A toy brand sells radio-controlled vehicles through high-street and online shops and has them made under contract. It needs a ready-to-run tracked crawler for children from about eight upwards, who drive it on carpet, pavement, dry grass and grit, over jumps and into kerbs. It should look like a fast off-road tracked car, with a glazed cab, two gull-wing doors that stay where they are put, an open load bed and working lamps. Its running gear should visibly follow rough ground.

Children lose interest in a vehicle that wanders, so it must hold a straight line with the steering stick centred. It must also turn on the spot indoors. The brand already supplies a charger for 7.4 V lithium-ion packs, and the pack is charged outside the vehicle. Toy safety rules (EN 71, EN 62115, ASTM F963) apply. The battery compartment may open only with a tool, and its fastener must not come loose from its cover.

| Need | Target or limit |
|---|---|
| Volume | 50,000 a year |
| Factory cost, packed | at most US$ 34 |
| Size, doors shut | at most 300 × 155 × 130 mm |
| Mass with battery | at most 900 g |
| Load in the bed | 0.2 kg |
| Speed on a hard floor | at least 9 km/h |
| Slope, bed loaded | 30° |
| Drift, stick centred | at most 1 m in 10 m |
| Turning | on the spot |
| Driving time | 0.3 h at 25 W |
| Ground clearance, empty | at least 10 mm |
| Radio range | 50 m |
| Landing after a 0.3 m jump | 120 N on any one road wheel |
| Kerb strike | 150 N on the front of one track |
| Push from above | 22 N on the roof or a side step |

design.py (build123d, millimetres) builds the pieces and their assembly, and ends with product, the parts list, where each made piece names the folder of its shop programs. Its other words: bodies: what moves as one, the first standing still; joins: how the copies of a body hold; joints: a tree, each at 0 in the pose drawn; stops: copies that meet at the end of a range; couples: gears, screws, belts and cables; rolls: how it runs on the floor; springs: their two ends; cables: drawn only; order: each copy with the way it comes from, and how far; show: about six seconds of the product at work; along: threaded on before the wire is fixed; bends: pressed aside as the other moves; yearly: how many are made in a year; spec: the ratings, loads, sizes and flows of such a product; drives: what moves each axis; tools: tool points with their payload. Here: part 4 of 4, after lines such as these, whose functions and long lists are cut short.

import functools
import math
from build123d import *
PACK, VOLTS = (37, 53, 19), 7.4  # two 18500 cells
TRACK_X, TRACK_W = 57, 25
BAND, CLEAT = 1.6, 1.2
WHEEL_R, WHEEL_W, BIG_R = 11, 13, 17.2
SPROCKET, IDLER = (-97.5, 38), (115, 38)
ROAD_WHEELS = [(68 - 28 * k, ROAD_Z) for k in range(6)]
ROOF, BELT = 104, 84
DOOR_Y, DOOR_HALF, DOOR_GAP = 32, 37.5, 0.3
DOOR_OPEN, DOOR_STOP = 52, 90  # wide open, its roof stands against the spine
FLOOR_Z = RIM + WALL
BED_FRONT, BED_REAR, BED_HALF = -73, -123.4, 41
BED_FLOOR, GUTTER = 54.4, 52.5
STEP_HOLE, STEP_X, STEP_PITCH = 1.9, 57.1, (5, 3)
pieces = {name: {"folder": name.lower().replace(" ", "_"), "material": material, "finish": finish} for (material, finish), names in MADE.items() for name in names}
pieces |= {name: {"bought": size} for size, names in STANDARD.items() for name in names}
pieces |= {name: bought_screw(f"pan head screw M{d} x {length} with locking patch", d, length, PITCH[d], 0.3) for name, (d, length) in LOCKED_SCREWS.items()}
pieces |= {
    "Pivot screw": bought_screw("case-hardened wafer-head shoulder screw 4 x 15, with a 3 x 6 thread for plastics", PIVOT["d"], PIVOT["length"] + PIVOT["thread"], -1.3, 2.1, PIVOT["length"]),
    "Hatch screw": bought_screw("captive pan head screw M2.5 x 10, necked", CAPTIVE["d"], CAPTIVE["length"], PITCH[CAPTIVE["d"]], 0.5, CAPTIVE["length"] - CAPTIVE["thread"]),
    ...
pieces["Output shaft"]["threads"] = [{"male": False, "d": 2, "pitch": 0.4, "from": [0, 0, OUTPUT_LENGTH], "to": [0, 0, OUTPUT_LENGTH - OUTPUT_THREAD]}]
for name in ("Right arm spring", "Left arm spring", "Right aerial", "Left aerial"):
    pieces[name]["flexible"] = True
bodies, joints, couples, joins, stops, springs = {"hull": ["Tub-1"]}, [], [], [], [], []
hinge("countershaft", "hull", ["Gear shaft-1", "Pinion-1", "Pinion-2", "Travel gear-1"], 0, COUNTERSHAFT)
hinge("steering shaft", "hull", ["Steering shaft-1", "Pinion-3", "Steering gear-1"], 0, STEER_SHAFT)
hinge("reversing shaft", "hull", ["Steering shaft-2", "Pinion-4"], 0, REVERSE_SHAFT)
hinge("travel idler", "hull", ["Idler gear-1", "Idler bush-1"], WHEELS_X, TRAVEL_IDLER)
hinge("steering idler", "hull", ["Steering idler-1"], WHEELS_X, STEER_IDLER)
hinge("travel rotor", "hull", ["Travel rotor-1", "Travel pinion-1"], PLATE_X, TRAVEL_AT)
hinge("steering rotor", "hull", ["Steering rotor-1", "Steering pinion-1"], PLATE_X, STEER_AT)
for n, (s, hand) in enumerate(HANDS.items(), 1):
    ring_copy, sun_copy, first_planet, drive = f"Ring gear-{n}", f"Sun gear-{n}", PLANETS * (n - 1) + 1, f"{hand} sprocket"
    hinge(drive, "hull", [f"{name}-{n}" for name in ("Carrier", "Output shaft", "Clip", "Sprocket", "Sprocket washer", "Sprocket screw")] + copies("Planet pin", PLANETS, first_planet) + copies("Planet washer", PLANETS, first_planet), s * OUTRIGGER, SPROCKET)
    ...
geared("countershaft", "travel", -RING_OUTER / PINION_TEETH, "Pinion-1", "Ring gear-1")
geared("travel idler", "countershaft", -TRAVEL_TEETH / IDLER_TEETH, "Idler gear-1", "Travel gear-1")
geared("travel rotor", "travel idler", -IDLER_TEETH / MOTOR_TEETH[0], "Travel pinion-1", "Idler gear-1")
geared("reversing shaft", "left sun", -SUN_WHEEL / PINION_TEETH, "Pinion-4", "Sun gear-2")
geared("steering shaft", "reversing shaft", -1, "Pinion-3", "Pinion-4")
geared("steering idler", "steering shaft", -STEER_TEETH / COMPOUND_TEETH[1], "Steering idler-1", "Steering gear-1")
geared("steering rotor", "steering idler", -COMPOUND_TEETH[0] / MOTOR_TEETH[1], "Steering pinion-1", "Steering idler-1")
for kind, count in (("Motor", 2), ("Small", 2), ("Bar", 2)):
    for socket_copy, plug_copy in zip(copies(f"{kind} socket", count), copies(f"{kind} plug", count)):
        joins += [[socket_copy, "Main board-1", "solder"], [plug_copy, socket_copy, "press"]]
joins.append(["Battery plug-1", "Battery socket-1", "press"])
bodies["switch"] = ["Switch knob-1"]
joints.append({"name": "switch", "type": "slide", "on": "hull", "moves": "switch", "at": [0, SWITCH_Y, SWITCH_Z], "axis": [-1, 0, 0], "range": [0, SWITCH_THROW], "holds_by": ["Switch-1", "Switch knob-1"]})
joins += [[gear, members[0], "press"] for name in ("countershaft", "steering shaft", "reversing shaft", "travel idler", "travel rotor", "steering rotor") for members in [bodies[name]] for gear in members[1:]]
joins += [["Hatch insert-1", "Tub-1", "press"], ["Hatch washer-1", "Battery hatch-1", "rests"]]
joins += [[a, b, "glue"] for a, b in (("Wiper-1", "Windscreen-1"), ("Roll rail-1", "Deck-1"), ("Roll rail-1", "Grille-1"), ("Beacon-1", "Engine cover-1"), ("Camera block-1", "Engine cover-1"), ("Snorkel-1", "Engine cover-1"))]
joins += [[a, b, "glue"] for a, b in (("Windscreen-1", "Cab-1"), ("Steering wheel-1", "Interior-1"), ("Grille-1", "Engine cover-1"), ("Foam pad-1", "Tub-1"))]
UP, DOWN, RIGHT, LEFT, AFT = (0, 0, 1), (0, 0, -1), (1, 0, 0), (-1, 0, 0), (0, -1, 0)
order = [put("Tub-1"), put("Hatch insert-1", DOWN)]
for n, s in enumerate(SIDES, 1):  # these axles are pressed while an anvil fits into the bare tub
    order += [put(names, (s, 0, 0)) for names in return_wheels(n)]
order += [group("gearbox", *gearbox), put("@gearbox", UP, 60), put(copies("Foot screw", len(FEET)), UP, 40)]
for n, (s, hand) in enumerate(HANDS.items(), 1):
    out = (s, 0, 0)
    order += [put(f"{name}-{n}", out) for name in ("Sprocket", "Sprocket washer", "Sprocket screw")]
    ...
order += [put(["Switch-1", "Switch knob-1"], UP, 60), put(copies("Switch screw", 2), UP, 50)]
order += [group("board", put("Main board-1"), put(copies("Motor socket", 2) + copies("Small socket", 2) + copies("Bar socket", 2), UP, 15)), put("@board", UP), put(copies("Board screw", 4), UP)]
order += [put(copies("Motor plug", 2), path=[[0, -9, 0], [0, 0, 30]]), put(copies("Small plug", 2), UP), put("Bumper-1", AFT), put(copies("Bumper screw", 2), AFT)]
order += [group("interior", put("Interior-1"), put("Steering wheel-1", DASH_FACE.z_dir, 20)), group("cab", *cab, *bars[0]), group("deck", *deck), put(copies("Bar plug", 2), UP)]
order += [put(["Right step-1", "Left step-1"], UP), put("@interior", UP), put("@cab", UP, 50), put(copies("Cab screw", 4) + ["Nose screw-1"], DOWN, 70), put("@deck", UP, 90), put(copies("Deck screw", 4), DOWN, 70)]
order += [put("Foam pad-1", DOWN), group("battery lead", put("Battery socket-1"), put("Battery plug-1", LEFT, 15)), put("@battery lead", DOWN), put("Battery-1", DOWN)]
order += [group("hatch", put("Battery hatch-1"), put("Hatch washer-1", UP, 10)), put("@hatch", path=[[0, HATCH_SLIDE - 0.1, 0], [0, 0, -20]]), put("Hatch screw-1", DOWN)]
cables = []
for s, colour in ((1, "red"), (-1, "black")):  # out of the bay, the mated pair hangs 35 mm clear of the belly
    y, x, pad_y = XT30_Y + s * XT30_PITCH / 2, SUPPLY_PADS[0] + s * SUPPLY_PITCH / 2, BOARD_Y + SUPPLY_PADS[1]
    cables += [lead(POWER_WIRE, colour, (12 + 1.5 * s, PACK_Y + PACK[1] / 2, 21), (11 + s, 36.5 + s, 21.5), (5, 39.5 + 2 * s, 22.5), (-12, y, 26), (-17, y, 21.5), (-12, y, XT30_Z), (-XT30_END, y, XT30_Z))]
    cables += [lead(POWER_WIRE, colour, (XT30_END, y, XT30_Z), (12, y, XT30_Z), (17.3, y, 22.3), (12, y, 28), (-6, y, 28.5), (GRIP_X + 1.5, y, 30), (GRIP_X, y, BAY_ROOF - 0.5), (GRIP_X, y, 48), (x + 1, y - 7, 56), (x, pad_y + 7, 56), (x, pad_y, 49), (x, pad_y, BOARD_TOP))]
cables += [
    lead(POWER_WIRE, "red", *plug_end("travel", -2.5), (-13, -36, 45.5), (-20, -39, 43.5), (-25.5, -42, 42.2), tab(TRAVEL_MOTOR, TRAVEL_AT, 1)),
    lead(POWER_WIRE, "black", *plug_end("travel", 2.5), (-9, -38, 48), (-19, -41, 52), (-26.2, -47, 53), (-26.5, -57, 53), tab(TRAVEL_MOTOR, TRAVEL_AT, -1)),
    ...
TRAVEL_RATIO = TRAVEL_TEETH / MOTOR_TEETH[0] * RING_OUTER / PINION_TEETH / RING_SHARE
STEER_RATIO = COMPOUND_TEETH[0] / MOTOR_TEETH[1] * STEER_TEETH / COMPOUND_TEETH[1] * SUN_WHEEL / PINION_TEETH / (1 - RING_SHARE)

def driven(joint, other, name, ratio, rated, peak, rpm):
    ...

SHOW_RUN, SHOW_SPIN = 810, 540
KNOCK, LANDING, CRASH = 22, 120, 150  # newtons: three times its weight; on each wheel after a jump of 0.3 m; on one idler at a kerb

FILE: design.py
product = {
    "name": "RC tracked crawler with gull-wing doors",
    "yearly": 50000,
    "pieces": pieces, "bodies": bodies, "joins": joins, "joints": joints, "stops": stops, "couples": couples, "springs": springs, "cables": cables, "order": order,
    "rolls": {"along": [0, 1, 0], "wheels": []},
    "bends": [[f"Track-{n}", f"Idler-{n}"] for n in (1, 2)],
    "drives": [
        driven("right sprocket", "left sprocket", "Travel", TRAVEL_RATIO, 0.012, 0.04, 15000),
        driven("left sprocket", "right sprocket", "Steering", STEER_RATIO, 0.005, 0.014, 13000),
    ],
    "tools": [{"on": "Deck-1", "at": [0, (BED_FRONT + BED_REAR) / 2, BED_FLOOR], "payload_kg": 0.2}],
    "show": [
        {"move": {"right door": -DOOR_OPEN, "left door": -DOOR_OPEN}, "seconds": 1},
        {"light": True, "seconds": 0.5},
        {"move": {"right sprocket": SHOW_RUN, "left sprocket": SHOW_RUN, "roll": math.radians(SHOW_RUN) * (BIG_R + BAND / 2)}, "seconds": 2, "steady": True},
        {"move": {"right sprocket": SHOW_RUN + SHOW_SPIN, "left sprocket": SHOW_RUN - SHOW_SPIN}, "seconds": 1.5},
        {"move": {"right door": DOOR_STOP - DOOR_OPEN, "left door": DOOR_STOP - DOOR_OPEN}, "seconds": 1},
    ],
    "spec": {"size": [None, 270, None], "grams": 750, "volts": VOLTS, "watts": 25, "run_hours": 0.3, "loads": [
        {"on": "Wheel-1", "newtons": LANDING, "way": list(UP), "at": [TRACK_X, *ROAD_WHEELS[0]]},
        {"on": "Idler-1", "newtons": CRASH, "way": list(AFT), "at": [TRACK_X, *IDLER]},
        {"on": "Cab-1", "newtons": KNOCK, "way": list(DOWN), "at": [0, DOOR_Y, ROOF]},
        {"on": "Right step-1", "newtons": KNOCK, "way": list(DOWN), "at": [STEP_X, DOOR_Y, FLOOR_Z]},
    ]},
}
